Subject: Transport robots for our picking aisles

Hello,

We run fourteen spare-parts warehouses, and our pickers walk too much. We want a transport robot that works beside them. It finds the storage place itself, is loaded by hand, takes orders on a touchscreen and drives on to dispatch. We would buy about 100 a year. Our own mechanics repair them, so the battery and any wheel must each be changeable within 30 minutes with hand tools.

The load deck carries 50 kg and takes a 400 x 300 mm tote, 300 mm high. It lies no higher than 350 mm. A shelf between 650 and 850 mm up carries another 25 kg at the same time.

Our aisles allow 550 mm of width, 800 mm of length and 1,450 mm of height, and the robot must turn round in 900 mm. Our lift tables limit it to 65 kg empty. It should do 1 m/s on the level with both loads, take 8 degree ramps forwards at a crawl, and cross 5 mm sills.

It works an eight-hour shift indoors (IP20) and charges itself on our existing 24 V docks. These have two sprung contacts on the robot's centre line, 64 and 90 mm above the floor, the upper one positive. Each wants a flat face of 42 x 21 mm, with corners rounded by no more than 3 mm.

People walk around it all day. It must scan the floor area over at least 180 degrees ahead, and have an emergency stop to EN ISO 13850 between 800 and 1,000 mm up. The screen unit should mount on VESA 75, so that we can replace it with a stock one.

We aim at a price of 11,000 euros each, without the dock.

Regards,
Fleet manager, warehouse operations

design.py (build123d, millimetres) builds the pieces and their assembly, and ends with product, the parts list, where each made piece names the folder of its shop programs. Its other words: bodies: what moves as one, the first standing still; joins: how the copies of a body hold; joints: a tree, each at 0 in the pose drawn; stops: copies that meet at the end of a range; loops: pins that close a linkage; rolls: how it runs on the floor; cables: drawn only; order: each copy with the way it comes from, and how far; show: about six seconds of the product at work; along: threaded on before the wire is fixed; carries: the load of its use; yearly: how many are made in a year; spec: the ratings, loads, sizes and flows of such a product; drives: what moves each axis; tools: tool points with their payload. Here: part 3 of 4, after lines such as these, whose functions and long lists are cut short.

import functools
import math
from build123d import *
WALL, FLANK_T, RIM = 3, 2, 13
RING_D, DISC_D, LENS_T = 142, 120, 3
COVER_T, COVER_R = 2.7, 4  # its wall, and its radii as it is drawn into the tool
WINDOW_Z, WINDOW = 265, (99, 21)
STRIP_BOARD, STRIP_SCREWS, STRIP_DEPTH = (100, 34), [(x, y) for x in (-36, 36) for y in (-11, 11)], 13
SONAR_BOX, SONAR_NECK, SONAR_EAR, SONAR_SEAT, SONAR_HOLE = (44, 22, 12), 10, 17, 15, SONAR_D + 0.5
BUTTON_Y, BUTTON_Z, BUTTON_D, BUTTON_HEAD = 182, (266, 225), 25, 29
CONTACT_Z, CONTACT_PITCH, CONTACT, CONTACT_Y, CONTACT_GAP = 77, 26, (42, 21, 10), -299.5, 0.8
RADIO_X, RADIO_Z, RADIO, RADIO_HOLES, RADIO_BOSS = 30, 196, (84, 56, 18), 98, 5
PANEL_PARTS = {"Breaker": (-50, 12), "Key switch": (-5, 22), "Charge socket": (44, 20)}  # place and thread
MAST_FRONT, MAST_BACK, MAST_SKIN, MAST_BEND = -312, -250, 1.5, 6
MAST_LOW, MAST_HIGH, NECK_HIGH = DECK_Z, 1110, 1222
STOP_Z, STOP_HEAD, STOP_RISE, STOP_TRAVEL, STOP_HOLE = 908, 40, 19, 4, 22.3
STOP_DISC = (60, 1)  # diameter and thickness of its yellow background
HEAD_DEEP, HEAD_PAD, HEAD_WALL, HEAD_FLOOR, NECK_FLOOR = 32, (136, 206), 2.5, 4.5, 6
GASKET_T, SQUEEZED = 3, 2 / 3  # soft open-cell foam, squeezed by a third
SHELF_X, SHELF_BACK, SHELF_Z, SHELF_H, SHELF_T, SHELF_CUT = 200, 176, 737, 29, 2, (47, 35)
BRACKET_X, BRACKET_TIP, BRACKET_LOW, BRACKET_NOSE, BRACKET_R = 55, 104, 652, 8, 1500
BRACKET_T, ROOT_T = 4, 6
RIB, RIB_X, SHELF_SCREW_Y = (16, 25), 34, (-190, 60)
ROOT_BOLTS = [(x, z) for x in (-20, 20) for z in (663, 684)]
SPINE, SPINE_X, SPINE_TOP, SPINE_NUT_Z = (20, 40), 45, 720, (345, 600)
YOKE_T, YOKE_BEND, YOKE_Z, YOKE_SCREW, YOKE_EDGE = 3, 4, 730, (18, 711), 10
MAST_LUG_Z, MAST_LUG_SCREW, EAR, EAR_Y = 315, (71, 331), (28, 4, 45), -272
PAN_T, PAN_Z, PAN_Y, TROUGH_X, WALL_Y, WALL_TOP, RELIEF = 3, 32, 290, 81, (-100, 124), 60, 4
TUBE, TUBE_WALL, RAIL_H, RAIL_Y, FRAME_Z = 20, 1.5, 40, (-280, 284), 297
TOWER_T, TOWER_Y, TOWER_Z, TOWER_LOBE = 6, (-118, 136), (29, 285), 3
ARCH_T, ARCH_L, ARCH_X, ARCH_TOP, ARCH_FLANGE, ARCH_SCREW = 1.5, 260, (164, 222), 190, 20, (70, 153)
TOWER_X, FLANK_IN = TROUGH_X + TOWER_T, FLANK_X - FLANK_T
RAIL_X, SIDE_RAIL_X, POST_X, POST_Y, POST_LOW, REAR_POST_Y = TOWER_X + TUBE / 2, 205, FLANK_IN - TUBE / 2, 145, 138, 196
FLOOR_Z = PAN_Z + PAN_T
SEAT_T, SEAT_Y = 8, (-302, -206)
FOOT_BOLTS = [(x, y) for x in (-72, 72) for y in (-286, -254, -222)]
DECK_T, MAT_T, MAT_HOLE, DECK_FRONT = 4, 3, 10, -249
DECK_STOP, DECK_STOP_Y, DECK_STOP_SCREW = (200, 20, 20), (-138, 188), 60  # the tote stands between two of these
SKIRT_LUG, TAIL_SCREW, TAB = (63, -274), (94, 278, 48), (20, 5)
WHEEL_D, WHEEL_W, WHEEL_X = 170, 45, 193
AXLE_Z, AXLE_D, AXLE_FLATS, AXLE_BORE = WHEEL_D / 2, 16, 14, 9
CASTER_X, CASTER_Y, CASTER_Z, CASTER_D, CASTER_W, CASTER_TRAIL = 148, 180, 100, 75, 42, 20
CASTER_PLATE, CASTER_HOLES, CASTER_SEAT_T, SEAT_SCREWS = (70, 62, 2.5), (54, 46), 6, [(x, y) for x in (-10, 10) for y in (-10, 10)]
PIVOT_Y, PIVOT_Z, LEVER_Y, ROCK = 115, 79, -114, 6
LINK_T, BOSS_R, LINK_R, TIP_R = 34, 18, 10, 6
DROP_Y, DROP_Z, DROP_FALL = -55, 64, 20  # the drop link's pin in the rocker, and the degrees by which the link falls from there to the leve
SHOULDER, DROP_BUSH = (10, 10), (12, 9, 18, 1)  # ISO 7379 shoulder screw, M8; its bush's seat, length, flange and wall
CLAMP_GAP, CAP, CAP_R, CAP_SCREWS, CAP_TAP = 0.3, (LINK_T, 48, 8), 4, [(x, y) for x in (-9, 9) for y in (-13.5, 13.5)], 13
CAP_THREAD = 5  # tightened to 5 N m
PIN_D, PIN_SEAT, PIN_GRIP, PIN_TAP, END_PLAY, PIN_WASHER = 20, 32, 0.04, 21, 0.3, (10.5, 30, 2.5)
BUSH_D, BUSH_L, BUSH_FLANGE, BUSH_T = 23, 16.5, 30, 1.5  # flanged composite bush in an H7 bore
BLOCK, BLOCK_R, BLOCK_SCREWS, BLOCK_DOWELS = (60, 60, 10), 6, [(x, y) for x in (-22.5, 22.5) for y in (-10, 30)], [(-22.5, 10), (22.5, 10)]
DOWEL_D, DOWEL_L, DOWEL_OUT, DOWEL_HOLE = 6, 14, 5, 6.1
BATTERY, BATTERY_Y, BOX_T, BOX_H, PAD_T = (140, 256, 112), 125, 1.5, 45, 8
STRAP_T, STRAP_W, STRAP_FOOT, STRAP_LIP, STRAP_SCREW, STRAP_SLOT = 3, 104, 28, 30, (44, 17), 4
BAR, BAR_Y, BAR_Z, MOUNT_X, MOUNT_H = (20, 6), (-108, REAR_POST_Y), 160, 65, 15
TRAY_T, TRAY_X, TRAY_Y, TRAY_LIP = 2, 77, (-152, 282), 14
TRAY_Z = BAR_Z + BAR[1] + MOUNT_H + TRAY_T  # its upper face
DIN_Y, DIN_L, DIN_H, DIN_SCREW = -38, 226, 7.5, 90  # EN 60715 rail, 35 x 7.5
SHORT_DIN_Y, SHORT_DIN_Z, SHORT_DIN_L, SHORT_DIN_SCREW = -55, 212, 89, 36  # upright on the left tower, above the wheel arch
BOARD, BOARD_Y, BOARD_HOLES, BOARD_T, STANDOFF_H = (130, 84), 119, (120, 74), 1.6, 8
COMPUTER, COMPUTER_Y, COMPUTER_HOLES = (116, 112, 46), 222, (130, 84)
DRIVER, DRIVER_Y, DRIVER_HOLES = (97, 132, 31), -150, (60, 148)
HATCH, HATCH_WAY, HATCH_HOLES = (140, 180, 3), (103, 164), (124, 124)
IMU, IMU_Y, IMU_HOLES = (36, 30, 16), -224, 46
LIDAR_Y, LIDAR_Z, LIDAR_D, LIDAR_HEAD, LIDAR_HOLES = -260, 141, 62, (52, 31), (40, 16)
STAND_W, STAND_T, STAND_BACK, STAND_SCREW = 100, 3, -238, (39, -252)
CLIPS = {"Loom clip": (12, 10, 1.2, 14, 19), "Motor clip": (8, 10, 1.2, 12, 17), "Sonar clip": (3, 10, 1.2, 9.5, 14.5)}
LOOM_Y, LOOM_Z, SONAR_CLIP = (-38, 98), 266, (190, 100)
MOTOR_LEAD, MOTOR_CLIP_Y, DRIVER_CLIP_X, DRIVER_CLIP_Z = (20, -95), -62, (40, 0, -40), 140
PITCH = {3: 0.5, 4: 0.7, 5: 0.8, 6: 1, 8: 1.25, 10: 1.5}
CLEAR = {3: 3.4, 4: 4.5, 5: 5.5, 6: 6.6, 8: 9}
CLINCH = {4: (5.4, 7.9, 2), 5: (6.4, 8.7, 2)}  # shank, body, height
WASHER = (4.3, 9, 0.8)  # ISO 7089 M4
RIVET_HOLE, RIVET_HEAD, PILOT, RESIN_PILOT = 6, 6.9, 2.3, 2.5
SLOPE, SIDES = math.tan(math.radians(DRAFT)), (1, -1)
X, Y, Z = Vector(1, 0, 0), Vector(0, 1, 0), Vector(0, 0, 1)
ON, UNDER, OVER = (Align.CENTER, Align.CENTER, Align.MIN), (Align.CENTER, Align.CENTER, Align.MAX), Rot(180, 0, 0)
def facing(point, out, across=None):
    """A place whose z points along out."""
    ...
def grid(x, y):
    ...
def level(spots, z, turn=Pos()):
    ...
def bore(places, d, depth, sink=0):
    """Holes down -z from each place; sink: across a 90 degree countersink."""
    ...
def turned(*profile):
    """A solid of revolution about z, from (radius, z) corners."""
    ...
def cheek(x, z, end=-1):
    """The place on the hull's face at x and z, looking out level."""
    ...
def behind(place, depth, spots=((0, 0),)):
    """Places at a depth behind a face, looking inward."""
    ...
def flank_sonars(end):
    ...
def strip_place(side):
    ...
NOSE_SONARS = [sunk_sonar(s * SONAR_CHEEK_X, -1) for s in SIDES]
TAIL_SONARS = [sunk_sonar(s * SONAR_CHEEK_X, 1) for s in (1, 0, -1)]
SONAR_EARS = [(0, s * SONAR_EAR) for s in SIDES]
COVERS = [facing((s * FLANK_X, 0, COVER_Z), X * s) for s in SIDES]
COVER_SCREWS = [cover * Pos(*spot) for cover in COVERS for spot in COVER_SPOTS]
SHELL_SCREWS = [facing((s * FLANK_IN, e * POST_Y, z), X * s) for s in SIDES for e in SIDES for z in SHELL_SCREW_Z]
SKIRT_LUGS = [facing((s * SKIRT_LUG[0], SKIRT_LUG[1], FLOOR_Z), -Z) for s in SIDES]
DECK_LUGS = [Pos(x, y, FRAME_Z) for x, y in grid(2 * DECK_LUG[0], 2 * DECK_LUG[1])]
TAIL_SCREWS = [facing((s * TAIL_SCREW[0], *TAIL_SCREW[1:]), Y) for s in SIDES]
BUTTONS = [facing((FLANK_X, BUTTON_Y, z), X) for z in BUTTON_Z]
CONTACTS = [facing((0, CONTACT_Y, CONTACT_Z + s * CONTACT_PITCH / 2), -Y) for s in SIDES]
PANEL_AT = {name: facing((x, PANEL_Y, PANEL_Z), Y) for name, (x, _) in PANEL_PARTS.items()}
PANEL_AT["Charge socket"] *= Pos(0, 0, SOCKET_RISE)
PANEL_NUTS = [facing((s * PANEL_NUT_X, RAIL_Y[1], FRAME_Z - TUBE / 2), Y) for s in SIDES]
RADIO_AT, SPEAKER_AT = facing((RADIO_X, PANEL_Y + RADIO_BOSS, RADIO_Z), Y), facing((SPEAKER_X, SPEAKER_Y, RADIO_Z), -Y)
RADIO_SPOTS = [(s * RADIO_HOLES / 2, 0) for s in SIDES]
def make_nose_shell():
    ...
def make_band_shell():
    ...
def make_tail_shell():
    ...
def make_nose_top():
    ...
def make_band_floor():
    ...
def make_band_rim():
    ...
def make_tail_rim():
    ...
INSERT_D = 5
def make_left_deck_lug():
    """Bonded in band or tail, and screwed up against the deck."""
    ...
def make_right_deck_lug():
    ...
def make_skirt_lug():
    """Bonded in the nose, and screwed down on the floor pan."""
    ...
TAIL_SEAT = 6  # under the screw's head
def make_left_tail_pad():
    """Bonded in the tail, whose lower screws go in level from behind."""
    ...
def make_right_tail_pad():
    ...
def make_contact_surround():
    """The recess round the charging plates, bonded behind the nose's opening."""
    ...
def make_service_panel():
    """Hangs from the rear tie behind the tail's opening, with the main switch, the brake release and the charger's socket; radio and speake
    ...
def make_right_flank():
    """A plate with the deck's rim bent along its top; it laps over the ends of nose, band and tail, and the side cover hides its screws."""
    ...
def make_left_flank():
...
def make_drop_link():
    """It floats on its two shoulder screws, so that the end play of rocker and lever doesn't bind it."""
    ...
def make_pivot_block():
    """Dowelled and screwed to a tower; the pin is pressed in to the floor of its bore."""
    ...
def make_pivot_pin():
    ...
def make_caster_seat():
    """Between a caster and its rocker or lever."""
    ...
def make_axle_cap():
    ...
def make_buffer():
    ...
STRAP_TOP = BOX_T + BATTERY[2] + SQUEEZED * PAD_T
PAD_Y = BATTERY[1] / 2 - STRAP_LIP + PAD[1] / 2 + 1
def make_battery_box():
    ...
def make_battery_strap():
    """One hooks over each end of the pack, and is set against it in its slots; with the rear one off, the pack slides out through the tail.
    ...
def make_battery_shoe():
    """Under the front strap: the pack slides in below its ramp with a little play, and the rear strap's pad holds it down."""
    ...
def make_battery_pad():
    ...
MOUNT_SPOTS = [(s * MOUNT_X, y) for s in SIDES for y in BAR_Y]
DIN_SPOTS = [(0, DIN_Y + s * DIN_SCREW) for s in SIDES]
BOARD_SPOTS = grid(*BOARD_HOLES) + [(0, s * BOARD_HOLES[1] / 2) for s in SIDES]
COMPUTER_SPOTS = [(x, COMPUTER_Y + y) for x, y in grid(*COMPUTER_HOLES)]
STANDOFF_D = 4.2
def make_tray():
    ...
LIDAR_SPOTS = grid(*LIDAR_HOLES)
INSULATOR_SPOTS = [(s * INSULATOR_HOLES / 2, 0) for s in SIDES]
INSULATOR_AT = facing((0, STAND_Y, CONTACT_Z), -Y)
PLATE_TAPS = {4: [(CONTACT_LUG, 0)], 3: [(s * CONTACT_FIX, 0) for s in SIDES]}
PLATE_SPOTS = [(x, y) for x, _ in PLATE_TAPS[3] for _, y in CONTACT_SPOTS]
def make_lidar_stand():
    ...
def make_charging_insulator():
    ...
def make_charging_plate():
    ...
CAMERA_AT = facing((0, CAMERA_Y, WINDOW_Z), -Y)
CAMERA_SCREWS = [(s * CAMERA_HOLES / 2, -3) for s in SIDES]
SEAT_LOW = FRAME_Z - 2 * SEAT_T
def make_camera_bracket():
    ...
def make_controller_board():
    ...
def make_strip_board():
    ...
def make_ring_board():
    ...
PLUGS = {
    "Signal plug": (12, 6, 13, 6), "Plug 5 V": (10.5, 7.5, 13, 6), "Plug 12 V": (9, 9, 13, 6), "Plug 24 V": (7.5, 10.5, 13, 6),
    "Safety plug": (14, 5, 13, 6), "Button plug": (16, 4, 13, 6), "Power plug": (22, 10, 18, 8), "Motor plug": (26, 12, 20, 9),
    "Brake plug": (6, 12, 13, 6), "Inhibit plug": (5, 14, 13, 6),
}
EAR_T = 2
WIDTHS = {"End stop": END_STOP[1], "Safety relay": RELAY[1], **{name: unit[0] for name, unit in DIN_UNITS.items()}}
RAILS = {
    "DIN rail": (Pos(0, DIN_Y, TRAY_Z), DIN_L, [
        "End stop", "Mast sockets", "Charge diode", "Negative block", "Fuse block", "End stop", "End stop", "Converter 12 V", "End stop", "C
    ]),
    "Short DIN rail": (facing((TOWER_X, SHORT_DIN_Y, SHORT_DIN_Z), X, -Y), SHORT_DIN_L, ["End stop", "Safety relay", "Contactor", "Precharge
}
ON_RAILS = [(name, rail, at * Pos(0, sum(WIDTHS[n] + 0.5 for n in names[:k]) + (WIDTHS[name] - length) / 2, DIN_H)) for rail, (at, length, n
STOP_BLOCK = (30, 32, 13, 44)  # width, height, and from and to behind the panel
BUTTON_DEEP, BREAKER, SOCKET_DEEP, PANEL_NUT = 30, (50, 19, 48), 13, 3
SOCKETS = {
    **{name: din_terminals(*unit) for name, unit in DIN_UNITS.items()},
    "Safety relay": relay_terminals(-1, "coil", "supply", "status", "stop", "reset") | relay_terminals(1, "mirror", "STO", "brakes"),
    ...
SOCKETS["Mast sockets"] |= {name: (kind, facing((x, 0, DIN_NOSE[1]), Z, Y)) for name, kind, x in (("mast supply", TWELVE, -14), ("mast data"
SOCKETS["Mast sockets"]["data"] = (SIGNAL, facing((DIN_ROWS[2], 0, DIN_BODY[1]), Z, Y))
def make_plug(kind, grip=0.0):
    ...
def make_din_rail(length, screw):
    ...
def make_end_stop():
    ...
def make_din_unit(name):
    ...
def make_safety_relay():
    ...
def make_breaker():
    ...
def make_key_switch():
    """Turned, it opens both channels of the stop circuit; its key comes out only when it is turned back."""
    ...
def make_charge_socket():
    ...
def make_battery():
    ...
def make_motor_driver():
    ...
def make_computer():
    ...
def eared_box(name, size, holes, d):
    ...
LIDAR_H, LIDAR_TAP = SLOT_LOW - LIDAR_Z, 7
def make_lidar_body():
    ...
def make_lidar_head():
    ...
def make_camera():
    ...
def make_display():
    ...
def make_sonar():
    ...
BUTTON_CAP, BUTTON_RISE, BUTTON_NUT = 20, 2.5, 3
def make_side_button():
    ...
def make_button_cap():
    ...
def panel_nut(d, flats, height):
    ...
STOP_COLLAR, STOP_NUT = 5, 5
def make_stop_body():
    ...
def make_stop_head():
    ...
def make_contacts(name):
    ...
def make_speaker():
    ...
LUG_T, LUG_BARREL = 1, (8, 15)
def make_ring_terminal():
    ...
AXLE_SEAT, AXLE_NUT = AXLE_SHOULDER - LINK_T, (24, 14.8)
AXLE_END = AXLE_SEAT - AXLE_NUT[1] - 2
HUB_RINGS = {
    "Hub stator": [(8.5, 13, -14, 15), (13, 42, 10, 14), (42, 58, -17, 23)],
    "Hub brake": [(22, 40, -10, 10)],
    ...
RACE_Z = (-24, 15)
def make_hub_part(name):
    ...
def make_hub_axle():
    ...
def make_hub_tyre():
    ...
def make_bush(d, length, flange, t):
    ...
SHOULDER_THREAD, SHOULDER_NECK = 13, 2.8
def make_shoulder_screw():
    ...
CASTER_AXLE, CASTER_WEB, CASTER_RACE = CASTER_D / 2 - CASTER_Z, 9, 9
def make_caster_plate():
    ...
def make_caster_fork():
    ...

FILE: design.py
def make_caster_wheel():
    r, low, high = CASTER_D / 2, CASTER_WEB / 2 + 0.3, CASTER_W / 2
    with BuildPart() as wheel:
        add(turned((4.03, low), (r, low), (r, high), (r - 7, high), (r - 8, high - 1.5), (4.03, high - 1.5)))
        fillet(wheel.edges().filter_by(GeomType.CIRCLE).filter_by(lambda e: e.radius > r - 0.1), 2.5)
    return wheel.part


MOUNT_PLATE, MOUNT_STUD, MOUNT_TAP = 1.5, 10, 4


def make_mount_stud():
    return turned((0, -MOUNT_STUD), (2, -MOUNT_STUD), (2, 0), (7.2, 0), (7.2, MOUNT_PLATE), (0, MOUNT_PLATE))


def make_mount_rubber():
    top = MOUNT_H - MOUNT_PLATE
    return turned((0, MOUNT_PLATE), (7.5, MOUNT_PLATE), (7.5, top), (3.1, top), (3.1, MOUNT_H - MOUNT_TAP - 1), (0, MOUNT_H - MOUNT_TAP - 1))


def make_mount_nut():
    top, floor = MOUNT_H - MOUNT_PLATE, MOUNT_H - MOUNT_TAP
    return turned((0, floor - 1), (3.1, floor - 1), (3.1, top), (7.2, top), (7.2, MOUNT_H), (2, MOUNT_H), (2, floor), (0, floor))


def clip_legs(name):
    """How high a P-clip's two legs stand, drawn shut."""
    return 2 * CLIPS[name][2]


def make_clip(name):
    """The bundle runs along y above the origin."""
    d, width, t, screw, end = CLIPS[name]
    with BuildPart() as clip:
        with BuildSketch(Plane.XZ):
            Rectangle(end, clip_legs(name), align=(Align.MIN, Align.MIN))
            with Locations((0, d / 2 + t)):
                Circle(d / 2 + t)
                Circle(d / 2, mode=Mode.SUBTRACT)
        extrude(amount=width / 2, both=True)
        fillet(clip.edges().filter_by(Axis.Z).group_by(Axis.X)[-1], 0.4 * width)
        bore([(screw, 0, clip_legs(name))], 4.4, clip_legs(name))
    return clip.part


def make_grommet():
    inner, hole, outer, t = GROMMET
    with BuildPart() as grommet:
        with Locations((0, 0, t / 2), (0, 0, -TOP_T - t / 2)):
            Cylinder(outer / 2, t)
        fillet(grommet.edges(), 0.4 * t)
        Cylinder(hole / 2, TOP_T, align=UNDER)
        bore([(0, 0, t)], inner, TOP_T + 2 * t)
    return grommet.part


# ---------------------------------------------------------------- standard parts

BUTTON_HEADS, CAP_HEADS, KEYS = {3: (5.7, 1.65), 4: (7.6, 2.2), 5: (9.5, 2.75), 6: (10.5, 3.3), 10: (17.5, 5.5)}, {6: (10, 6), 8: (13, 8)}, {3: 2, 4: 2.5, 5: 3, 6: 4, 8: 5, 10: 6}


@functools.cache
def make_screw(standard, d, length):
    shank, key = [(0, -length), (0.4 * d, -length), (d / 2, 0.1 * d - length)], KEYS.get(d, 2)
    if standard == "ISO10642":
        head, top = [(d / 2, -0.62 * d), (1.12 * d, 0), (0, 0)], 0
    elif standard == "ISO4762":
        (across, top), key = CAP_HEADS[d], key + 1
        head = [(d / 2, 0), (across / 2, 0), (across / 2, 0.9 * top), (0.45 * across, top), (0, top)]
    else:
        across, top = BUTTON_HEADS.get(d, (5.5, 2.4))
        head = [(d / 2, 0), (across / 2, 0), (across / 2, 0.15 * top), (0.42 * across, 0.6 * top), (0.26 * across, top), (0, top)]
    with BuildPart() as screw:
        add(turned(*shank, *head))
        with BuildSketch(Plane.XY.offset(top)):
            RegularPolygon(key / 2, 6, major_radius=False)
        extrude(amount=-0.4 * d, mode=Mode.SUBTRACT)
    return screw.part


def make_clinch_nut(d):
    shank, body, height = CLINCH[d]
    return turned((d / 2, -0.9), (shank / 2, -0.9), (shank / 2, 0), (body / 2, 0), (body / 2, height), (d / 2, height))


def make_sleeve(d, outer, low, high):
    return turned((d / 2, low), (outer / 2, low), (outer / 2, high), (d / 2, high))


def make_washer():
    return make_sleeve(*WASHER[:2], 0, WASHER[2])


STUD_L, LOCK_NUT = 12, (7, 5)


def make_driver_stud():
    return turned((0, 0), (2, 0), (2, STUD_L - 0.5), (1.5, STUD_L), (0, STUD_L))


RIVET_L, RIVET_NECK = 10.5, 6


def make_rivet_nut():
    """Its small head is drawn flush into a light countersink; the collar that it folds behind the wall is left out."""
    r, head = RIVET_HOLE / 2, RIVET_HEAD / 2
    return turned((2, -RIVET_L), (r, -RIVET_L), (r, r - head), (head, 0), (2.35, 0), (2.35, -RIVET_NECK), (2, -RIVET_NECK))


def make_dowel():
    r = DOWEL_D / 2
    return turned((0, 0), (r - 0.6, 0), (r, 0.6), (r, DOWEL_L - 0.6), (r - 0.6, DOWEL_L), (0, DOWEL_L))


# ---------------------------------------------------------------- where each copy stands

HERE = [Pos()]
TURNS = [Rot(0, 0, 0), Rot(0, 0, 180)]  # left, right
HUBS = [turn * facing((WHEEL_X, 0, AXLE_Z), X) for turn in TURNS]
ROCKERS, LEVERS = ([Pos(s * CASTER_X, y, z) for s in SIDES] for y, z, _ in TOWER_PIVOTS)
DROP_LINKS = [facing((s * (CASTER_X - LINK_T / 2 - DROP_BUSH[3]), DROP_Y, DROP_Z), X * s, DROP_WAY.cross(X * s)) for s in SIDES]
DROP_PINS = [link * Pos(*eye) for link in DROP_LINKS for eye in DROP_EYES]
CASTERS = [Pos(x, y, CASTER_Z) for x, y in grid(2 * CASTER_X, 2 * CASTER_Y)]
FORKS = [c * Rot(0, 0, math.copysign(90, c.position.Y)) for c in CASTERS]
LINK_MIDDLE, PIN_END = CASTER_X - TOWER_X, BLOCK_L - PIN_SEAT + PIN_L  # from the pivot block's foot
BOX_AT, LIDAR_AT, STOP_AT = Pos(0, BATTERY_Y, FLOOR_Z), Pos(0, LIDAR_Y, LIDAR_Z), facing((0, MAST_FRONT - STOP_DISC[1], STOP_Z), -Y)
BOARD_AT = Pos(0, BOARD_Y, TRAY_Z + STANDOFF_H)
SONARS = NOSE_SONARS + flank_sonars(-1) + flank_sonars(1) + TAIL_SONARS
STRIPS = [strip_place(s) * Pos(0, 0, -STRIP_DEPTH - BOARD_T) for s in SIDES]
LUGS = [p for plate in CONTACTS for p in behind(plate, CONTACT[2], PLATE_TAPS[4])]
STRAPS = [BOX_AT * turn for turn in TURNS]  # rear, front
CLIP_PLACES = {
    "Loom clip": [facing((s * TROUGH_X, y, LOOM_Z), -X * s, -Z) for s in SIDES for y in LOOM_Y],
    "Motor clip": [*(facing((s * TROUGH_X, MOTOR_CLIP_Y, AXLE_Z), -X * s, Z) for s in SIDES), *(facing((x, TOWER_Y[0], DRIVER_CLIP_Z), -Y) for x in DRIVER_CLIP_X)],
    "Sonar clip": [turn * facing((SONAR_CLIP[0], y, ARCH_TOP), Z, -X) for turn in TURNS for _, y in ARCH_CLIP_SPOTS],
}
CLIP_SEATS = {name: [p * Pos(CLIPS[name][3], 0, clip_legs(name)) for p in places] for name, places in CLIP_PLACES.items()}


def raised(places, by, turn=Pos()):
    return [p * Pos(0, 0, by) * turn for p in places]


PLACES = {
    **dict.fromkeys(["Floor pan", "Nose shell", "Band shell", "Tail shell", "Left flank", "Right flank", "Left strip lens", "Right strip lens"], HERE),
    **dict.fromkeys(["Nose top", "Band floor", "Band rim", "Tail rim", "Left tail pad", "Right tail pad", "Tail holder", "Contact surround"], HERE),
    **dict.fromkeys(["Left deck lug", "Right deck lug", "Left cheek holder", "Right cheek holder"], TURNS),  # in front, and turned round behind
    "Skirt lug": [Pos(s * SKIRT_LUG[0], 0) for s in SIDES],
    **dict.fromkeys(["Bulkhead", "Slot liner", "Driver hatch", "Lidar stand", "Camera bracket", "Service panel"], HERE),
    **dict.fromkeys(["Shelf seat", "Mast skin", "Mast back", "Mast top", "Neck", "Shelf pan", "Shelf floor", "Bracket top", "Bracket root"], HERE),
    **dict.fromkeys(["Mast yoke", "Left mast lug", "Right mast lug"], HERE),
    "Mast ear": [Pos(0, EAR_Y + EAR[1] / 2, FRAME_Z) * turn * Pos(SPINE_OUT, 0) for turn in TURNS],
    "Wheel arch": TURNS,
    "Tower": [Pos(s * (TROUGH_X + TOWER_T / 2), 0) for s in SIDES],
    "Tower tie": [Pos(0, PIVOT_Y, BAR_Z)],
    "Stop arm": ARMS,
    "Tail tab": TAIL_SCREWS,
    "Rail": [Pos(s * RAIL_X, 0, FRAME_Z - RAIL_H / 2) for s in SIDES],
    "Outrigger": [turn * Pos(RAIL_X + TUBE / 2, s * POST_Y, FRAME_Z - TUBE / 2) for turn in TURNS for s in SIDES],
    "Side rail": [Pos(s * SIDE_RAIL_X, 0, FRAME_Z - TUBE / 2) for s in SIDES],
    "Post": [turn * Pos(POST_X, s * POST_Y) for turn in TURNS for s in SIDES],
    "Rear post": [Pos(s * RAIL_X, REAR_POST_Y) for s in SIDES],
    "Rear tie": [Pos(0, TIE_Y, FRAME_Z - TUBE / 2)],
    "Front tray bar": [Pos(0, BAR_Y[0], BAR_Z)],
    "Rear tray bar": [Pos(0, BAR_Y[1], BAR_Z)],
    "Mast seat": [Pos(0, 0, FRAME_Z - SEAT_T)],
    "Mast foot": [Pos(0, 0, FRAME_Z)],
    "Spine tube": [Pos(s * SPINE_X, SPINE_Y) for s in SIDES],
    "Cable guard": [Pos(s * SPINE_X, SPINE_Y, z) * turn for z, turn in ((SEAT_LOW, OVER), (SPINE_TOP, Pos())) for s in SIDES],
    "Grommet": [Pos(0, GROMMET_Y, MAST_HIGH)],
    **CLIP_PLACES,
    "Deck plate": [Pos(0, 0, FRAME_Z)],
    "Deck mat": [Pos(0, 0, FRAME_Z + DECK_T)],
    "Deck stop": level([(0, y) for y in DECK_STOP_Y], FRAME_Z + DECK_T),
    "Pivot block": PIVOTS,
    "Dowel": [p * Pos(*spot, -DOWEL_OUT) for p in PIVOTS for spot in BLOCK_DOWELS],
    "Pivot pin": raised(PIVOTS, BLOCK_L - PIN_SEAT),
    "Pivot bush": [p * Pos(0, 0, LINK_MIDDLE) * turn * Pos(0, 0, LINK_T / 2) for p in PIVOTS for turn in (Pos(), OVER)],
    "Pivot washer": raised(PIVOTS, PIN_END),
    "Rocker": ROCKERS,
    "Caster lever": LEVERS,
    "Drop link": DROP_LINKS,
    "Drop bush": DROP_PINS,
    "Shoulder screw": raised(DROP_PINS, DROP_BUSH[3], OVER),
    "Axle cap": [r * ROCKER_CAP for r in ROCKERS],
    "Buffer": [arm * Location((0, -TUBE / 2, LINK_MIDDLE), (-90, 0, 90)) for arm in ARMS],
    "Caster seat": CASTERS,
    **dict.fromkeys(["Hub axle", "Hub tyre", *HUB_RINGS], HUBS),
    **dict.fromkeys(["Hub inner race", "Hub outer race"], [hub * Pos(0, 0, z) for hub in HUBS for z in RACE_Z]),
    "Axle nut": raised(HUBS, AXLE_SEAT, OVER),
    "Caster plate": CASTERS,
    "Caster fork": FORKS,
    "Caster wheel": [f * facing((CASTER_TRAIL, 0, CASTER_AXLE), Y * s) for f in FORKS for s in SIDES],
    "Battery box": [BOX_AT],
    "Battery strap": STRAPS,
    "Battery": raised([BOX_AT], BOX_T),
    "Battery pad": [STRAPS[0] * Pos(0, PAD_Y, STRAP_TOP - PAD_T)],
    "Battery shoe": [STRAPS[1] * Pos(0, PAD_Y, STRAP_TOP)],
    "Motor driver": [Pos(0, DRIVER_Y, PAN_Z)],
    "Inertial unit": [Pos(0, IMU_Y, SEAT_LOW) * OVER],
    **dict.fromkeys(["Mount stud", "Mount rubber", "Mount nut"], level(MOUNT_SPOTS, BAR_Z + BAR[1])),
    "Tray": [Pos(0, 0, TRAY_Z)],
    **{rail: [at] for rail, (at, *_) in RAILS.items()},
    **{name: [at for unit, _, at in ON_RAILS if unit == name] for name in WIDTHS},
    **{name: [at] for name, at in PANEL_AT.items()},
    "Breaker nut": [PANEL_AT["Breaker"]],
    "Key nut": raised([PANEL_AT["Key switch"]], -WALL, OVER),
    "Key contacts": [PANEL_AT["Key switch"]],
    "Socket nut": [PANEL_AT["Charge socket"]],
    "Standoff": level([(x, BOARD_Y + y) for x, y in BOARD_SPOTS], TRAY_Z - TRAY_T),
    "Controller board": [BOARD_AT],
    "Computer": [Pos(0, COMPUTER_Y, TRAY_Z)],
    "Lidar body": [LIDAR_AT],
    "Lidar head": [LIDAR_AT],
    "Charging insulator": [INSULATOR_AT],
    "Charging plate": CONTACTS,
    "Ring terminal": LUGS,
    "Camera": [CAMERA_AT],
    "Camera window": raised([cheek(0, WINDOW_Z)], -LENS_T),
    "Strip board": STRIPS,
    "Sonar": SONARS,
    "Sonar holder": flank_sonars(-1) + flank_sonars(1),
    "Side button": BUTTONS,
    "Button cap": BUTTONS,
    "Button nut": raised(BUTTONS, -FLANK_T, OVER),
    "Speaker": [SPEAKER_AT],
    "Radio": [RADIO_AT],
    "Side cover": COVERS,
    "Side disc": COVERS,
    "Ring board": raised(COVERS, COVER_T),
    "Light ring": raised(COVERS, COVER_H - LENS_T),
    "Opening liner": [Pos(0, (MAST_FRONT + MAST_BACK) / 2) * turn for turn in TURNS],
    **dict.fromkeys(["Stop body", "Stop head", "Stop contacts"], [STOP_AT]),
    "Stop disc": raised([STOP_AT], -STOP_DISC[1]),
    "Stop nut": raised([STOP_AT], -MAST_SKIN - STOP_DISC[1], OVER),
    "Bracket rib": [Pos(s * (BRACKET_X - BRACKET_T / 2), 0) for s in SIDES],
    "Shelf rib": [Pos(s * RIB_X, 0, SHELF_LOW + SHELF_T) for s in SIDES],
    "Screen bezel": [HEAD_AT],
    "Head back": [HEAD_AT],
    "Screen gasket": raised([HEAD_AT], -HEAD_WALL - GASKET_T),
    "Display": raised([HEAD_AT], DISPLAY_Z),
    "Driver stud": level(DRIVER_SPOTS, PAN_Z - HATCH[2]),
    "Driver nut": level(DRIVER_SPOTS, PAN_Z + EAR_T),
    "Mount washer": level(MOUNT_SPOTS, TRAY_Z),
    "Loom washer": CLIP_SEATS["Loom clip"],
    "Motor clip washer": CLIP_SEATS["Motor clip"],
    "Sonar clip washer": CLIP_SEATS["Sonar clip"],
    "Arch nut": [turn * p for turn in TURNS for p in level(ARCH_CLIP_SPOTS, ARCH_TOP - ARCH_T, OVER)],
    "Yoke nut": YOKE_NUTS,
    "Mast lug nut": MAST_LUG_NUTS,
    "Strap nut": level([(x, BATTERY_Y + y) for x, y in STRAP_SPOTS], PAN_Z, OVER),
    "Deck stop nut": level(DECK_STOP_SPOTS, FRAME_Z, OVER),
    "Floor nut": level(HATCH_SPOTS, FLOOR_Z),
    "Stand nut": level(STAND_SPOTS, FLOOR_Z + STAND_T),
    "Tray nut": level(DIN_SPOTS + COMPUTER_SPOTS, TRAY_Z - TRAY_T, OVER),
    "Flange nut": raised(FLANGE_NUTS, -MAST_SKIN, OVER),
    "Frame rivet nut": DECK_NUTS + PANEL_NUTS + SHELL_SCREWS,
    "Spine rivet nut": SPINE_NUTS,
    "Lug insert": SKIRT_LUGS + DECK_LUGS,
    "Flank nut": raised(COVER_SCREWS, -FLANK_T, OVER),
    "Neck insert": NECK_INSERTS + VESA_INSERTS,
    "Bezel insert": [HEAD_AT * p for p in HEAD_INSERTS],
}

# Machine screws have a nylon locking patch, and the axle nuts are set with thread-locker
SCREWS = {
    "Block screw": ("ISO4762", 6, 16, [p * spot for p in PIVOTS for spot in level(BLOCK_SCREWS, BLOCK[2])]),
    "Pivot screw": ("ISO7380", 10, 20, raised(PIVOTS, PIN_END + PIN_WASHER[2])),
    "Cap screw": ("ISO7380", CAP_THREAD, 20, [cap * p for cap in PLACES["Axle cap"] for p in level(CAP_SCREWS, -CAP[2], OVER)]),
    "Seat screw": ("ISO10642", 6, 16, [c * p for c in CASTERS for p in level(SEAT_SCREWS, 0, OVER)]),
    "Caster screw": ("ISO7380", 6, 8, [c * p for c in CASTERS for p in level(grid(*CASTER_HOLES), -CASTER_PLATE[2], OVER)]),
    "Strap screw": ("ISO7380", 5, 10, [strap * p for strap in STRAPS for p in level(STRAP_SPOTS[::2], BOX_T + STRAP_T)]),
    "Floor screw": ("ISO7380", 4, 8, level(HATCH_SPOTS, PAN_Z - HATCH[2], OVER)),
    "Inertial screw": ("ISO7380", 4, 8, level(IMU_SPOTS, SEAT_LOW - EAR_T, OVER)),
    "Loom screw": ("ISO7380", 4, 8, raised(CLIP_SEATS["Loom clip"], WASHER[2])),
    "Motor clip screw": ("ISO7380", 4, 8, raised(CLIP_SEATS["Motor clip"], WASHER[2])),
    "Sonar clip screw": ("ISO7380", 4, 8, raised(CLIP_SEATS["Sonar clip"], WASHER[2])),
    "Arch screw": ("ISO7380", 4, 8, [turn * facing((TOWER_X + ARCH_T, y, z), X) for turn in TURNS for y, z in ARCH_SPOTS]),
    "Stand screw": ("ISO7380", 4, 10, level(STAND_SPOTS, PAN_Z, OVER)),
    "Mount screw": ("ISO7380", 4, 6, level(MOUNT_SPOTS, TRAY_Z + WASHER[2])),
    "Tray screw": ("ISO7380", 4, 6, level(DIN_SPOTS, TRAY_Z + 1) + level(COMPUTER_SPOTS, TRAY_Z + EAR_T)),
    "Rail screw": ("ISO7380", 4, 6, [facing((TOWER_X + 1, y, z), X) for y, z in SHORT_DIN_SPOTS]),
    "Panel screw": ("ISO7380", 4, 16, raised(PANEL_NUTS, WALL)),
    "Board screw": ("ISO7380", 3, 6, [BOARD_AT * p for p in level(BOARD_SPOTS, BOARD_T)]),
    "Lidar screw": ("ISO7380", 3, 8, [LIDAR_AT * p for p in level(LIDAR_SPOTS, -STAND_T, OVER)]),
    "Insulator screw": ("ISO7380", 4, 12, behind(INSULATOR_AT, STAND_T, INSULATOR_SPOTS)),
    "Plate screw": ("ISO7380", 3, 10, behind(INSULATOR_AT, 0, PLATE_SPOTS)),
    "Contact screw": ("ISO7380", 4, 6, raised(LUGS, LUG_T)),
    "Camera screw": ("ISO7380", 3, 6, behind(CAMERA_AT, TRAY_T, CAMERA_SCREWS)),
    "Camera bracket screw": ("ISO7380", 4, 8, level(CAMERA_SPOTS, SEAT_LOW - TRAY_T, OVER)),
    "Sonar screw": ("TAPPING", 2.9, 9.5, [p for sonar in SONARS for p in behind(sonar, SONAR_SEAT + EAR_T, SONAR_EARS)]),
    "Strip screw": ("TAPPING", 2.9, 9.5, [p for strip in STRIPS for p in behind(strip, 0, STRIP_SCREWS)]),
    "Radio screw": ("TAPPING", 2.9, 9.5, [RADIO_AT * p for p in level(RADIO_SPOTS, EAR_T)]),
    "Flank screw": ("ISO7380", 4, 16, raised(SHELL_SCREWS, FLANK_T)),
    "Skirt screw": ("ISO7380", 4, 12, raised(SKIRT_LUGS, PAN_T)),
    "Tail screw": ("ISO7380", 4, 12, raised(TAIL_SCREWS, TAIL_SEAT)),
    "Cover screw": ("ISO7380", 4, 10, raised(COVER_SCREWS, COVER_T + BOARD_T)),
    "Deck screw": ("ISO10642", 4, 16, level(DECK_SPOTS, FRAME_Z + DECK_T)),
    "Deck stop screw": ("ISO10642", 5, 30, level(DECK_STOP_SPOTS, FRAME_Z + DECK_T + DECK_STOP[2])),
    "Foot bolt": ("ISO10642", 8, 16, level(FOOT_BOLTS, FRAME_Z)),
    "Yoke screw": ("ISO10642", 5, 16, YOKE_SCREWS),
    "Mast lug screw": ("ISO7380", 5, 10, raised(MAST_LUG_NUTS, -YOKE_T - EAR[1], OVER)),
    "Spine screw": ("ISO7380", 4, 12, raised(SPINE_NUTS, MAST_SKIN)),
    "Back screw": ("ISO7380", 4, 6, raised(FLANGE_NUTS, MAST_SKIN)),
    "Neck screw": ("ISO7380", 4, 10, raised(NECK_INSERTS, TOP_T)),
    "VESA screw": ("ISO7380", 4, 12, raised(VESA_INSERTS, HEAD_FLOOR)),
    "Bezel screw": ("ISO7380", 3, 10, raised(PLACES["Bezel insert"], HEAD_SEAT)),
    "Root bolt": ("ISO4762", 8, 16, [facing((x, ROOT_Y, z), Y) for x, z in ROOT_BOLTS]),
    "Shelf screw": ("ISO7380", 6, 16, level(SHELF_SPOTS, SHELF_LOW - BRACKET_T, OVER)),
}
PLACES |= {name: screw[3] for name, screw in SCREWS.items()}

# Every socket of every copy, and the plugs in them; the last sonar of each chain has one socket free
PORTS = {(f"{unit}-{n}", name): (kind, at * place) for unit, ports in SOCKETS.items() for n, at in enumerate(PLACES[unit], 1) for name, (kind, place) in ports.items()}
del PORTS["Sonar-1", "b"], PORTS["Sonar-2", "a"], PORTS["Sonar-7", "b"]
PLUGGED = {plug: [port for port, (kind, _) in PORTS.items() if kind == plug] for plug in PLUGS}
PLACES |= {plug: [PORTS[port][1] for port in ports] for plug, ports in PLUGGED.items()}


def copies(name, piece):
    return [place * piece for place in PLACES[name]]


def screws(name):
    return copies(name, make_screw(*SCREWS[name][:3]))


if __name__ == "__main__":
    assembly = Compound(children=[
        *copies("Floor pan", make_floor_pan()),  # Floor pan

        *copies("Nose shell", make_nose_shell()),  # Nose shell
        *copies("Band shell", make_band_shell()),  # Band shell
        *copies("Tail shell", make_tail_shell()),  # Tail shell
        *copies("Nose top", make_nose_top()),  # Nose top
        *copies("Band floor", make_band_floor()),  # Band floor
        *copies("Band rim", make_band_rim()),  # Band rim
        *copies("Tail rim", make_tail_rim()),  # Tail rim
        *copies("Left deck lug", make_left_deck_lug()),  # Left deck lug
        *copies("Right deck lug", make_right_deck_lug()),  # Right deck lug
        *copies("Skirt lug", make_skirt_lug()),  # Skirt lug
        *copies("Left tail pad", make_left_tail_pad()),  # Left tail pad
        *copies("Right tail pad", make_right_tail_pad()),  # Right tail pad
        *copies("Contact surround", make_contact_surround()),  # Contact surround
        *copies("Service panel", make_service_panel()),  # Service panel
        *copies("Left flank", make_left_flank()),  # Left flank
        *copies("Right flank", make_right_flank()),  # Right flank
        *copies("Left strip lens", make_left_strip_lens()),  # Left strip lens
        *copies("Right strip lens", make_right_strip_lens()),  # Right strip lens
        *copies("Slot liner", make_slot_liner()),  # Slot liner
        *copies("Driver hatch", make_driver_hatch()),  # Driver hatch
        *copies("Lidar stand", make_lidar_stand()),  # Lidar stand
        *copies("Camera bracket", make_camera_bracket()),  # Camera bracket
        *copies("Shelf seat", make_shelf_seat()),  # Shelf seat
        *copies("Mast skin", make_mast_skin()),  # Mast skin
        *copies("Mast back", make_mast_back()),  # Mast back
        *copies("Mast top", make_mast_top()),  # Mast top
        *copies("Mast yoke", make_mast_yoke()),  # Mast yoke
        *copies("Left mast lug", make_left_mast_lug()),  # Left mast lug
        *copies("Right mast lug", make_right_mast_lug()),  # Right mast lug
        *copies("Neck", make_neck()),  # Neck
        *copies("Shelf pan", make_shelf_pan()),  # Shelf pan
        *copies("Shelf floor", make_shelf_floor()),  # Shelf floor
        *copies("Bracket top", make_bracket_top()),  # Bracket top
        *copies("Bracket root", make_bracket_root()),  # Bracket root
        *copies("Tower", make_tower()),  # Tower
        *copies("Tower tie", make_tower_tie()),  # Tower tie
        *copies("Bulkhead", make_bulkhead()),  # Bulkhead
        *copies("Stop arm", make_stop_arm()),  # Stop arm
        *copies("Tail tab", make_tail_tab()),  # Tail tab
        *copies("Rail", make_rail()),  # Rail
        *copies("Outrigger", make_outrigger()),  # Outrigger
        *copies("Side rail", make_side_rail()),  # Side rail
        *copies("Post", make_post()),  # Post
        *copies("Rear post", make_rear_post()),  # Rear post
        *copies("Rear tie", make_rear_tie()),  # Rear tie
        *copies("Front tray bar", make_front_tray_bar()),  # Front tray bar
        *copies("Rear tray bar", make_rear_tray_bar()),  # Rear tray bar
        *copies("Mast seat", make_mast_seat()),  # Mast seat
        *copies("Mast foot", make_mast_foot()),  # Mast foot
        *copies("Spine tube", make_spine_tube()),  # Spine tube
        *copies("Mast ear", make_mast_ear()),  # Mast ear
        *copies("Wheel arch", make_wheel_arch()),  # Wheel arch
        *copies("Cable guard", make_cable_guard()),  # Cable guard
        *copies("Grommet", make_grommet()),  # Grommet
        *copies("Loom clip", make_clip("Loom clip")),  # Loom clip
        *copies("Motor clip", make_clip("Motor clip")),  # Motor clip
        *copies("Sonar clip", make_clip("Sonar clip")),  # Sonar clip
        *copies("Deck plate", make_deck_plate()),  # Deck plate
        *copies("Deck mat", make_deck_mat()),  # Deck mat
        *copies("Deck stop", make_deck_stop()),  # Deck stop
        *copies("Pivot block", make_pivot_block()),  # Pivot block
        *copies("Pivot pin", make_pivot_pin()),  # Pivot pin
        *copies("Pivot bush", make_bush(BUSH_D, BUSH_L, BUSH_FLANGE, BUSH_T)),  # Pivot bush
        *copies("Pivot washer", make_sleeve(*PIN_WASHER[:2], 0, PIN_WASHER[2])),  # Pivot washer
        *copies("Rocker", make_rocker()),  # Rocker
        *copies("Caster lever", make_caster_lever()),  # Caster lever
        *copies("Drop link", make_drop_link()),  # Drop link
        *copies("Drop bush", make_bush(*DROP_BUSH)),  # Drop bush
        *copies("Shoulder screw", make_shoulder_screw()),  # Shoulder screw
        *copies("Caster seat", make_caster_seat()),  # Caster seat
        *copies("Dowel", make_dowel()),  # Dowel
        *copies("Buffer", make_buffer()),  # Buffer
        *copies("Axle cap", make_axle_cap()),  # Axle cap
        *copies("Hub axle", make_hub_axle()),  # Hub axle
        *copies("Hub tyre", make_hub_tyre()),  # Hub tyre
        *copies("Hub stator", make_hub_part("Hub stator")),  # Hub stator
        *copies("Hub brake", make_hub_part("Hub brake")),  # Hub brake
        *copies("Hub encoder", make_hub_part("Hub encoder")),  # Hub encoder
        *copies("Hub inner race", make_hub_part("Hub inner race")),  # Hub inner race
        *copies("Hub outer race", make_hub_part("Hub outer race")),  # Hub outer race
        *copies("Hub magnets", make_hub_part("Hub magnets")),  # Hub magnets
        *copies("Hub brake disc", make_hub_part("Hub brake disc")),  # Hub brake disc
        *copies("Hub code ring", make_hub_part("Hub code ring")),  # Hub code ring
        *copies("Hub shell", make_hub_part("Hub shell")),  # Hub shell
        *copies("Hub cover", make_hub_part("Hub cover")),  # Hub cover
        *copies("Axle nut", panel_nut(AXLE_D, *AXLE_NUT)),  # Axle nut
        *copies("Caster plate", make_caster_plate()),  # Caster plate
        *copies("Caster fork", make_caster_fork()),  # Caster fork
        *copies("Caster wheel", make_caster_wheel()),  # Caster wheel
        *copies("Battery box", make_battery_box()),  # Battery box
        *copies("Battery strap", make_battery_strap()),  # Battery strap
        *copies("Battery", make_battery()),  # Battery
        *copies("Battery pad", make_battery_pad()),  # Battery pad
        *copies("Battery shoe", make_battery_shoe()),  # Battery shoe
        *copies("Motor driver", make_motor_driver()),  # Motor driver
        *copies("Inertial unit", eared_box("Inertial unit", IMU, IMU_HOLES, CLEAR[4])),  # Inertial unit
        *copies("Mount stud", make_mount_stud()),  # Mount stud
        *copies("Mount rubber", make_mount_rubber()),  # Mount rubber
        *copies("Mount nut", make_mount_nut()),  # Mount nut
        *copies("Tray", make_tray()),  # Tray
        *copies("DIN rail", make_din_rail(DIN_L, DIN_SCREW)),  # DIN rail
        *copies("Short DIN rail", make_din_rail(SHORT_DIN_L, SHORT_DIN_SCREW)),  # Short DIN rail
        *copies("Mast sockets", make_din_unit("Mast sockets")),  # Mast sockets
        *copies("Charge diode", make_din_unit("Charge diode")),  # Charge diode
        *copies("Precharge resistor", make_din_unit("Precharge resistor")),  # Precharge resistor
        *copies("Safety relay", make_safety_relay()),  # Safety relay
        *copies("Contactor", make_din_unit("Contactor")),  # Contactor
        *copies("Negative block", make_din_unit("Negative block")),  # Negative block
        *copies("Fuse block", make_din_unit("Fuse block")),  # Fuse block
        *copies("Converter 12 V", make_din_unit("Converter 12 V")),  # Converter 12 V
        *copies("Converter 5 V", make_din_unit("Converter 5 V")),  # Converter 5 V
        *copies("End stop", make_end_stop()),  # End stop
        *copies("Breaker", make_breaker()),  # Breaker
        *copies("Breaker nut", panel_nut(PANEL_PARTS["Breaker"][1], 15, PANEL_NUT)),  # Breaker nut
        *copies("Key switch", make_key_switch()),  # Key switch
        *copies("Key nut", panel_nut(22, 27, STOP_NUT)),  # Key nut
        *copies("Key contacts", make_contacts("Key contacts")),  # Key contacts
        *copies("Charge socket", make_charge_socket()),  # Charge socket
        *copies("Socket nut", panel_nut(PANEL_PARTS["Charge socket"][1], 23, PANEL_NUT)),  # Socket nut
        *copies("Standoff", make_sleeve(3, STANDOFF_D, 0, STANDOFF_H + TRAY_T)),  # Standoff
        *copies("Controller board", make_controller_board()),  # Controller board
        *copies("Computer", make_computer()),  # Computer
        *copies("Lidar body", make_lidar_body()),  # Lidar body
        *copies("Lidar head", make_lidar_head()),  # Lidar head
        *copies("Charging insulator", make_charging_insulator()),  # Charging insulator
        *copies("Charging plate", make_charging_plate()),  # Charging plate
        *copies("Ring terminal", make_ring_terminal()),  # Ring terminal
        *copies("Camera", make_camera()),  # Camera
        *copies("Camera window", make_camera_window()),  # Camera window
        *copies("Strip board", make_strip_board()),  # Strip board
        *copies("Sonar", make_sonar()),  # Sonar
        *copies("Sonar holder", make_sonar_holder()),  # Sonar holder
        *copies("Left cheek holder", make_left_cheek_holder()),  # Left cheek holder
        *copies("Right cheek holder", make_right_cheek_holder()),  # Right cheek holder
        *copies("Tail holder", make_tail_holder()),  # Tail holder
        *copies("Side button", make_side_button()),  # Side button
        *copies("Button cap", make_button_cap()),  # Button cap
        *copies("Button nut", panel_nut(BUTTON_D, 29, BUTTON_NUT)),  # Button nut
        *copies("Speaker", make_speaker()),  # Speaker
        *copies("Radio", eared_box("Radio", RADIO, RADIO_HOLES, 3.2)),  # Radio
        *copies("Side cover", make_side_cover()),  # Side cover
        *copies("Side disc", make_side_disc()),  # Side disc
        *copies("Ring board", make_ring_board()),  # Ring board
        *copies("Light ring", make_light_ring()),  # Light ring
        *copies("Opening liner", make_opening_liner()),  # Opening liner
        *copies("Stop body", make_stop_body()),  # Stop body
        *copies("Stop head", make_stop_head()),  # Stop head
        *copies("Stop disc", make_sleeve(STOP_HOLE, STOP_DISC[0], 0, STOP_DISC[1])),  # Stop disc
        *copies("Stop contacts", make_contacts("Stop contacts")),  # Stop contacts
        *copies("Stop nut", panel_nut(22, 27, STOP_NUT)),  # Stop nut
        *copies("Bracket rib", make_bracket_rib()),  # Bracket rib
        *copies("Shelf rib", make_shelf_rib()),  # Shelf rib
        *copies("Screen bezel", make_screen_bezel()),  # Screen bezel
        *copies("Head back", make_head_back()),  # Head back
        *copies("Screen gasket", make_screen_gasket()),  # Screen gasket
        *copies("Display", make_display()),  # Display
        *copies("Driver stud", make_driver_stud()),  # Driver stud
        *copies("Driver nut", panel_nut(4, *LOCK_NUT)),  # Driver nut
        *copies("Mount washer", make_washer()),  # Mount washer
        *copies("Loom washer", make_washer()),  # Loom washer
        *copies("Motor clip washer", make_washer()),  # Motor clip washer
        *copies("Sonar clip washer", make_washer()),  # Sonar clip washer
        *copies("Arch nut", make_clinch_nut(4)),  # Arch nut
        *copies("Yoke nut", make_clinch_nut(5)),  # Yoke nut
        *copies("Mast lug nut", make_clinch_nut(5)),  # Mast lug nut
        *copies("Strap nut", make_clinch_nut(5)),  # Strap nut
        *copies("Deck stop nut", make_clinch_nut(5)),  # Deck stop nut
        *copies("Floor nut", make_clinch_nut(4)),  # Floor nut
        *copies("Stand nut", make_clinch_nut(4)),  # Stand nut
        *copies("Tray nut", make_clinch_nut(4)),  # Tray nut
        *copies("Flange nut", make_clinch_nut(4)),  # Flange nut
        *copies("Frame rivet nut", make_rivet_nut()),  # Frame rivet nut
        *copies("Spine rivet nut", make_rivet_nut()),  # Spine rivet nut
        *copies("Lug insert", make_sleeve(4, INSERT_D, -8, 0)),  # Lug insert
        *copies("Flank nut", make_clinch_nut(4)),  # Flank nut
        *copies("Neck insert", make_sleeve(4, INSERT_D, -8, 0)),  # Neck insert
        *copies("Bezel insert", make_sleeve(3, 4, -5, 0)),  # Bezel insert
        *screws("Block screw"),  # Block screw
        *screws("Pivot screw"),  # Pivot screw
        *screws("Seat screw"),  # Seat screw
        *screws("Cap screw"),  # Cap screw
        *screws("Caster screw"),  # Caster screw
        *screws("Strap screw"),  # Strap screw
        *screws("Floor screw"),  # Floor screw
        *screws("Inertial screw"),  # Inertial screw
        *screws("Loom screw"),  # Loom screw
        *screws("Motor clip screw"),  # Motor clip screw
        *screws("Sonar clip screw"),  # Sonar clip screw
        *screws("Arch screw"),  # Arch screw
        *screws("Stand screw"),  # Stand screw
        *screws("Mount screw"),  # Mount screw
        *screws("Tray screw"),  # Tray screw
        *screws("Rail screw"),  # Rail screw
        *screws("Panel screw"),  # Panel screw
        *screws("Board screw"),  # Board screw
        *screws("Lidar screw"),  # Lidar screw
        *screws("Insulator screw"),  # Insulator screw
        *screws("Plate screw"),  # Plate screw
        *screws("Contact screw"),  # Contact screw
        *screws("Camera screw"),  # Camera screw
        *screws("Camera bracket screw"),  # Camera bracket screw
        *screws("Sonar screw"),  # Sonar screw
        *screws("Strip screw"),  # Strip screw
        *screws("Radio screw"),  # Radio screw
        *screws("Flank screw"),  # Flank screw
        *screws("Skirt screw"),  # Skirt screw
        *screws("Tail screw"),  # Tail screw
        *screws("Cover screw"),  # Cover screw
        *screws("Deck screw"),  # Deck screw
        *screws("Deck stop screw"),  # Deck stop screw
        *screws("Foot bolt"),  # Foot bolt
        *screws("Yoke screw"),  # Yoke screw
        *screws("Mast lug screw"),  # Mast lug screw
        *screws("Spine screw"),  # Spine screw
        *screws("Back screw"),  # Back screw
        *screws("Neck screw"),  # Neck screw
        *screws("VESA screw"),  # VESA screw
        *screws("Bezel screw"),  # Bezel screw
        *screws("Root bolt"),  # Root bolt
        *screws("Shelf screw"),  # Shelf screw
        *copies("Signal plug", make_plug("Signal plug")),  # Signal plug
        *copies("Plug 5 V", make_plug("Plug 5 V")),  # Plug 5 V
        *copies("Plug 12 V", make_plug("Plug 12 V")),  # Plug 12 V
        *copies("Plug 24 V", make_plug("Plug 24 V")),  # Plug 24 V
        *copies("Safety plug", make_plug("Safety plug")),  # Safety plug
        *copies("Button plug", make_plug("Button plug")),  # Button plug
        *copies("Power plug", make_plug("Power plug")),  # Power plug
        *copies("Motor plug", make_plug("Motor plug")),  # Motor plug
        *copies("Brake plug", make_plug("Brake plug")),  # Brake plug
        *copies("Inhibit plug", make_plug("Inhibit plug")),  # Inhibit plug
    ])


# ---------------------------------------------------------------- product

ORANGE, BLACK, GREY, ZINC, ALUMINIUM = "#ff4e18 paint", "black paint", "dark grey paint", "zinc steel", "aluminium"
STEEL, SHEET_AL, BAR_AL = "mild steel S235", "aluminium 5052-H32", "aluminium 6061-T6"
FRAME = [
    "Floor pan", "Tower", "Tower tie", "Bulkhead", "Stop arm", "Tail tab", "Rail", "Outrigger", "Side rail", "Post", "Rear post", "Rear tie",
    "Front tray bar", "Rear tray bar", "Mast seat", "Slot liner",
]
MADE = [
    (STEEL, BLACK, [*FRAME, "Mast foot", "Spine tube", "Shelf seat", "Mast ear"]),
    (SHEET_AL, ORANGE, ["Mast skin", "Mast back", "Mast top", "Mast yoke", "Left mast lug", "Right mast lug", "Opening liner", "Left flank", "Right flank"]),
    (STEEL, BLACK, ["Bracket top", "Bracket root", "Bracket rib"]),
    ("structural steel S355", ZINC, ["Axle cap", "Caster seat", "Drop link"]),
    (STEEL, ZINC, ["Battery box", "Battery strap", "Lidar stand"]),
    (SHEET_AL, ALUMINIUM, ["Deck plate", "Tray", "Driver hatch", "Camera bracket", "Wheel arch"]),
    (SHEET_AL, BLACK, ["Shelf pan", "Shelf floor"]),
    (BAR_AL, BLACK, ["Shelf rib", "Deck stop"]),
    (BAR_AL, ALUMINIUM, ["Pivot block", "Rocker", "Caster lever"]),
    ("hardened shaft steel", "ground steel", ["Pivot pin"]),
    ("acetal (POM)", "black plastic", ["Charging insulator"]),
    ("brass C360", "brass", ["Charging plate"]),
    ("rubber", "black rubber", ["Buffer"]),
    ("rubber", "#6e6e6e plastic", ["Deck mat"]),
    ("foam", "black", ["Battery pad", "Screen gasket"]),
    ("ABS", ORANGE, ["Nose shell", "Band shell", "Tail shell", "Nose top", "Band floor", "Band rim", "Tail rim", "Side cover"]),
    ("PA12", ORANGE, ["Neck", "Left cheek holder", "Right cheek holder", "Tail holder", "Contact surround"]),
    ("PA12", "white plastic", ["Sonar holder", "Cable guard", "Battery shoe", "Left deck lug", "Right deck lug", "Skirt lug", "Left tail pad", "Right tail pad"]),
    ("PA12", "#202020 paint", ["Screen bezel", "Head back", "Service panel"]),
    ("PA12", "#9c9c9c paint", ["Side disc"]),
    ("resin", "white plastic", ["Left strip lens", "Right strip lens"]),
    ("acrylic", "white plastic", ["Light ring"]),  # opal
    ("acrylic", "black plastic", ["Camera window"]),  # clear to infrared
    ("FR4", "green", ["Controller board"]),
    ("FR4", "white", ["Strip board", "Ring board"]),
]


def unit(name, material, finish, grams, threads=()):
    return {"bought": name, "material": material, "finish": finish, "grams": grams, **({"threads": list(threads)} if threads else {})}


def thread(d, start, end, spot=(0, 0), male=False, pitch=None):
    return {"male": male, "d": d, "pitch": pitch or PITCH[d], "from": [*spot, start], "to": [*spot, end]}


HUB = "hub servo motor 6.5 inch, brushless, 24 V 250 W, 40 mm stack, 11 N m at 15 A, with 170 tyre, 6003-2RS bearings, 24 V twin-disc spring brake 12 N m, Hall sensors and 4096 encoder, IP54"
CASTER = "twin-wheel swivel castor 75 x 42, polyurethane, double ball race, plate 70 x 62, 75 kg"
LIDAR = "time-of-flight lidar scanner with its motor, 360 degrees, 10 Hz, 5 V 2 W"
STOP = "emergency stop button 22 mm, 40 mm flat head, twist release, 3 NC, with socket"
BUTTON = "panel push button 25 mm, momentary, flush, ring lit 24 V, with socket"
MAIN_SWITCH = "panel-mount toggle circuit breaker and main switch 40 A DC, 12 mm bushing, twin line terminal"
KEY = "panel key switch 22 mm, 2 positions, maintained, 2 NC positive opening and 1 NO, with sockets"
CHARGER = "three-pin keyed charging socket with inhibit pin and screw lock, panel thread M20 x 1, 10 A"
MOUNT = "rubber buffer mount 15 x 15 M4, stud 10 mm and tapped hole"
COMPOSITE = "mild steel strip with sintered bronze and PTFE lining"
RIVET_NUT = unit("blind rivet nut M4, reduced head, sheet 0.5-3, steel", ZINC, ZINC, 1.1, [thread(4, -RIVET_NECK, -RIVET_L)])
BOUGHT = {
    "Hub axle": unit(HUB, "steel", "steel", 135, [thread(AXLE_D, AXLE_END, AXLE_SEAT + 4, male=True, pitch=1.5)]),
    "Hub stator": unit(HUB, "steel", "copper", 1800),
    "Hub brake": unit(HUB, "steel", "blackened steel", 400),
    "Hub encoder": unit(HUB, "FR4", "green plastic", 20),
    "Hub inner race": unit(HUB, "bearing steel", "steel", 17),
    "Hub outer race": unit(HUB, "bearing steel", "steel", 22),
    "Hub magnets": unit(HUB, "steel", "steel", 400),
    "Hub brake disc": unit(HUB, "steel", "steel", 120),
    "Hub code ring": unit(HUB, "steel", "blackened steel", 15),
    "Hub shell": unit(HUB, ALUMINIUM, GREY, 330),
    "Hub cover": unit(HUB, ALUMINIUM, GREY, 150),
    "Hub tyre": unit(HUB, "rubber", "black rubber", 430),
    "Axle nut": {"bought": f"ISO4032 M{AXLE_D}x1.5"},
    "Pivot bush": unit("flanged composite bush 20 x 23 x 16.5, flange 30", COMPOSITE, "tin-plated steel", 16),
    "Drop bush": unit("flanged composite bush 10 x 12 x 9, flange 18", COMPOSITE, "tin-plated steel", 3.4),
    "Shoulder screw": unit("shoulder screw 10 x 10, M8, ISO 7379, 12.9", "alloy steel 12.9", "blackened steel", 20.4, [thread(8, -SHOULDER_NECK, -SHOULDER_THREAD, male=True)]),
    "Pivot washer": unit("large or penny washer ISO7093 M10, 30 x 2.5, zinc steel", "mild steel", ZINC, 12),
    "Caster plate": unit(CASTER, ZINC, ZINC, 160),
    "Caster fork": unit(CASTER, ALUMINIUM, BLACK, 150),
    "Caster wheel": unit(CASTER, "PA6", "#303030 plastic", 75),
    "Battery": unit("lithium iron phosphate battery pack 24 V 30 Ah, with protection board, thermistor, wake input, 60 A fuse and handle", "ABS", "#24508c plastic", 6200),
    "Motor driver": unit("two-channel servo driver 24 V, 15 A rated and 30 A peak a channel, CAN, with two-channel safe torque off, quick stop, logic supply, brake outputs with a supply of their own, brake release and charger inhibit inputs", ALUMINIUM, BLACK, 430),
    "Computer": unit("fanless computer 12 V 20 W", ALUMINIUM, ALUMINIUM, 750),
    "Inertial unit": unit("inertial measuring unit, 6 axes, USB 5 V 0.3 W", ALUMINIUM, BLACK, 35),
    "Radio": unit("Wi-Fi bridge 5 V 3 W, with inner antennas", "ABS", "white plastic", 70),
    "Camera": unit("infrared depth camera, USB 5 V 2 W", ALUMINIUM, ALUMINIUM, 72, [thread(3, 0, 6, spot) for spot in CAMERA_SCREWS]),
    "Lidar body": unit(LIDAR, ALUMINIUM, BLACK, 130, [thread(3, 0, LIDAR_TAP, spot) for spot in LIDAR_SPOTS]),
    "Lidar head": unit(LIDAR, "PC", "black plastic", 45),
    "Sonar": unit("ultrasonic sensor pair, RS485, 5 V 0.1 W", "ABS", "#b4b4b4 plastic", 22),
    "Speaker": unit("voice speaker 50 round, 16 deep, 8 ohm 2 W", "steel", "black", 37),
    "Display": unit("touchscreen display 10.4 inch, 1024 x 768, panel 239 x 176 x 7.5, bonded cover glass 246 x 208 x 2, 12 V 8 W", "ABS", "#050505 plastic", 620),
    "DIN rail": unit(f"top-hat rail EN 60715 35 x 7.5, {DIN_L} long", ZINC, ZINC, 75),
    "Short DIN rail": unit(f"top-hat rail EN 60715 35 x 7.5, {SHORT_DIN_L} long", ZINC, ZINC, 30),
    "End stop": unit("snap-on end stop for a 35 mm rail, 5 wide", "PA6", "grey plastic", 5),
    "Loom clip": unit("nylon P-clip 12 mm, 10 wide, M4, black", "PA6", "black plastic", 1),
    "Motor clip": unit("nylon P-clip 8 mm, 10 wide, M4, black", "PA6", "black plastic", 0.75),
    "Sonar clip": unit("nylon P-clip 3 mm, 10 wide, M4, black", "PA6", "black plastic", 0.5),
    "Grommet": unit("rubber grommet for a 20 mm hole, 20 x 15, 3 mm panel", "rubber", "black rubber", 2.2),
    "Mast sockets": unit("rail interface module, three keyed sockets wired through, 3 A", "PA6", "grey plastic", 50),
    "Charge diode": unit("rail ideal-diode module, two inputs, 30 V 20 A, with 15 A fuse and voltage monitor output", "PA6", "#d8d8d0 plastic", 90),
    "Breaker": unit(MAIN_SWITCH, "PA6", "black plastic", 65, [thread(PANEL_PARTS["Breaker"][1], -WALL + 0.5, 7, male=True, pitch=0.75)]),
    "Breaker nut": unit(MAIN_SWITCH, "brass", "nickel", 2, [thread(PANEL_PARTS["Breaker"][1], 0, PANEL_NUT, pitch=0.75)]),
    "Key switch": unit(KEY, "zinc", "chrome", 45, [thread(22, -STOP_BLOCK[2], -0.5, male=True, pitch=1.5)]),
    "Key nut": unit(KEY, "PA6", "grey plastic", 3, [thread(22, 0, STOP_NUT, pitch=1.5)]),
    "Key contacts": unit(KEY, "PA6", "grey plastic", 22),
    "Charge socket": unit(CHARGER, "zinc", "nickel", 18, [thread(PANEL_PARTS["Charge socket"][1], -WALL + 0.5, 10, male=True, pitch=1)]),
    "Socket nut": unit(CHARGER, "brass", "nickel", 3, [thread(PANEL_PARTS["Charge socket"][1], 0, PANEL_NUT, pitch=1)]),
    "Contactor": unit("contactor 63 A DC, with mirror contact, coil 24 V 3 W", "PA6", "#d8d8d0 plastic", 260),
    "Precharge resistor": unit("rail resistor module 100 ohm 10 W", "PA6", "grey plastic", 45),
    "Negative block": unit("distribution terminal block 76 A", "PA6", "blue plastic", 60),
    "Fuse block": unit("fuse terminal block, 76 A feed-through and five ways: 5, 3, 3, 2 and 2 A", "PA6", "grey plastic", 130),
    "Safety relay": unit("safety relay, two channels, two instant and two delayed safety contacts, 1 s, monitored reset and feedback loop, 24 V 2 W", "PA6", "yellow plastic", 160),
    "Converter 12 V": unit("DC-DC converter 24 V to 12 V, 60 W", "PA6", "#404040 plastic", 210),
    "Converter 5 V": unit("DC-DC converter 24 V to 5 V, 15 W", "PA6", "#404040 plastic", 70),
    "Stop body": unit(STOP, "PA6", "black plastic", 12, [thread(22, -STOP_BLOCK[2], -0.5, male=True, pitch=1.5)]),
    "Stop head": unit(STOP, "PA6", "#8c2830 plastic", 14),
    "Stop disc": unit("yellow background disc 60 mm for a 22 mm emergency stop button, 1 thick", "ABS", "yellow plastic", 3),
    "Stop nut": unit(STOP, "PA6", "grey plastic", 3, [thread(22, 0, STOP_NUT, pitch=1.5)]),
    "Stop contacts": unit(STOP, "PA6", "grey plastic", 28),
    "Side button": unit(BUTTON, "stainless steel", "#f0f0f0 plastic", 35, [thread(BUTTON_D, -BUTTON_DEEP, -0.5, male=True, pitch=1)]),
    "Button cap": unit(BUTTON, "stainless steel", "#9c9c9c plastic", 6),
    "Button nut": unit(BUTTON, "stainless steel", "stainless steel", 6, [thread(BUTTON_D, 0, BUTTON_NUT, pitch=1)]),
    "Mount stud": unit(MOUNT, ZINC, ZINC, 3, [thread(4, -MOUNT_STUD, 0, male=True)]),
    "Mount rubber": unit(MOUNT, "rubber", "black rubber", 2.4),
    "Mount nut": unit(MOUNT, ZINC, ZINC, 2.3, [thread(4, MOUNT_H, MOUNT_H - MOUNT_TAP)]),
    "Ring terminal": unit("crimp ring terminal M4, angled, 2.5 mm2", "copper, tinned", "tin", 1.5),
    "Signal plug": unit("keyed latching plug, 2 to 24 poles, 3 A", "PA6", "white plastic", 2),
    **{f"Plug {volts} V": unit(f"keyed latching two-pole plug for {volts} V, 5 A", "PA6", colour, 2) for volts, colour in ((5, "grey plastic"), (12, "black plastic"), (24, "red plastic"))},
    "Safety plug": unit("keyed latching six-pole plug for the stop circuit, 3 A", "PA6", "yellow plastic", 2),
    "Button plug": unit("keyed latching five-pole plug for switches, 3 A", "PA6", "blue plastic", 2),
    "Power plug": unit("polarised two-pole power plug, 60 A", "PA6", "red plastic", 10),
    "Motor plug": unit("keyed hybrid motor plug, 3 x 30 A and 12 signal poles", "PA6", "green plastic", 12),
    "Brake plug": unit("keyed latching two-pole plug for the brakes' supply, 3 A", "PA6", "yellow plastic", 2),
    "Inhibit plug": unit("keyed latching two-pole plug for the charger's inhibit, 3 A", "PA6", "orange plastic", 2),
    **dict.fromkeys(["Frame rivet nut", "Spine rivet nut"], RIVET_NUT),
    "Dowel": {"bought": f"ISO2338 {DOWEL_D}x{DOWEL_L}"},
    "Standoff": {"bought": f"STANDOFF M3x{STANDOFF_H + TRAY_T}"},
    "Driver stud": {"bought": f"STUD M4x{STUD_L}"},
    "Driver nut": {"bought": "ISO10511 M4"},
    **dict.fromkeys(["Mount washer", "Loom washer", "Motor clip washer", "Sonar clip washer"], {"bought": "ISO7089 M4"}),
    **dict.fromkeys(["Strap nut", "Yoke nut", "Mast lug nut", "Deck stop nut"], {"bought": "CLINCH M5"}),
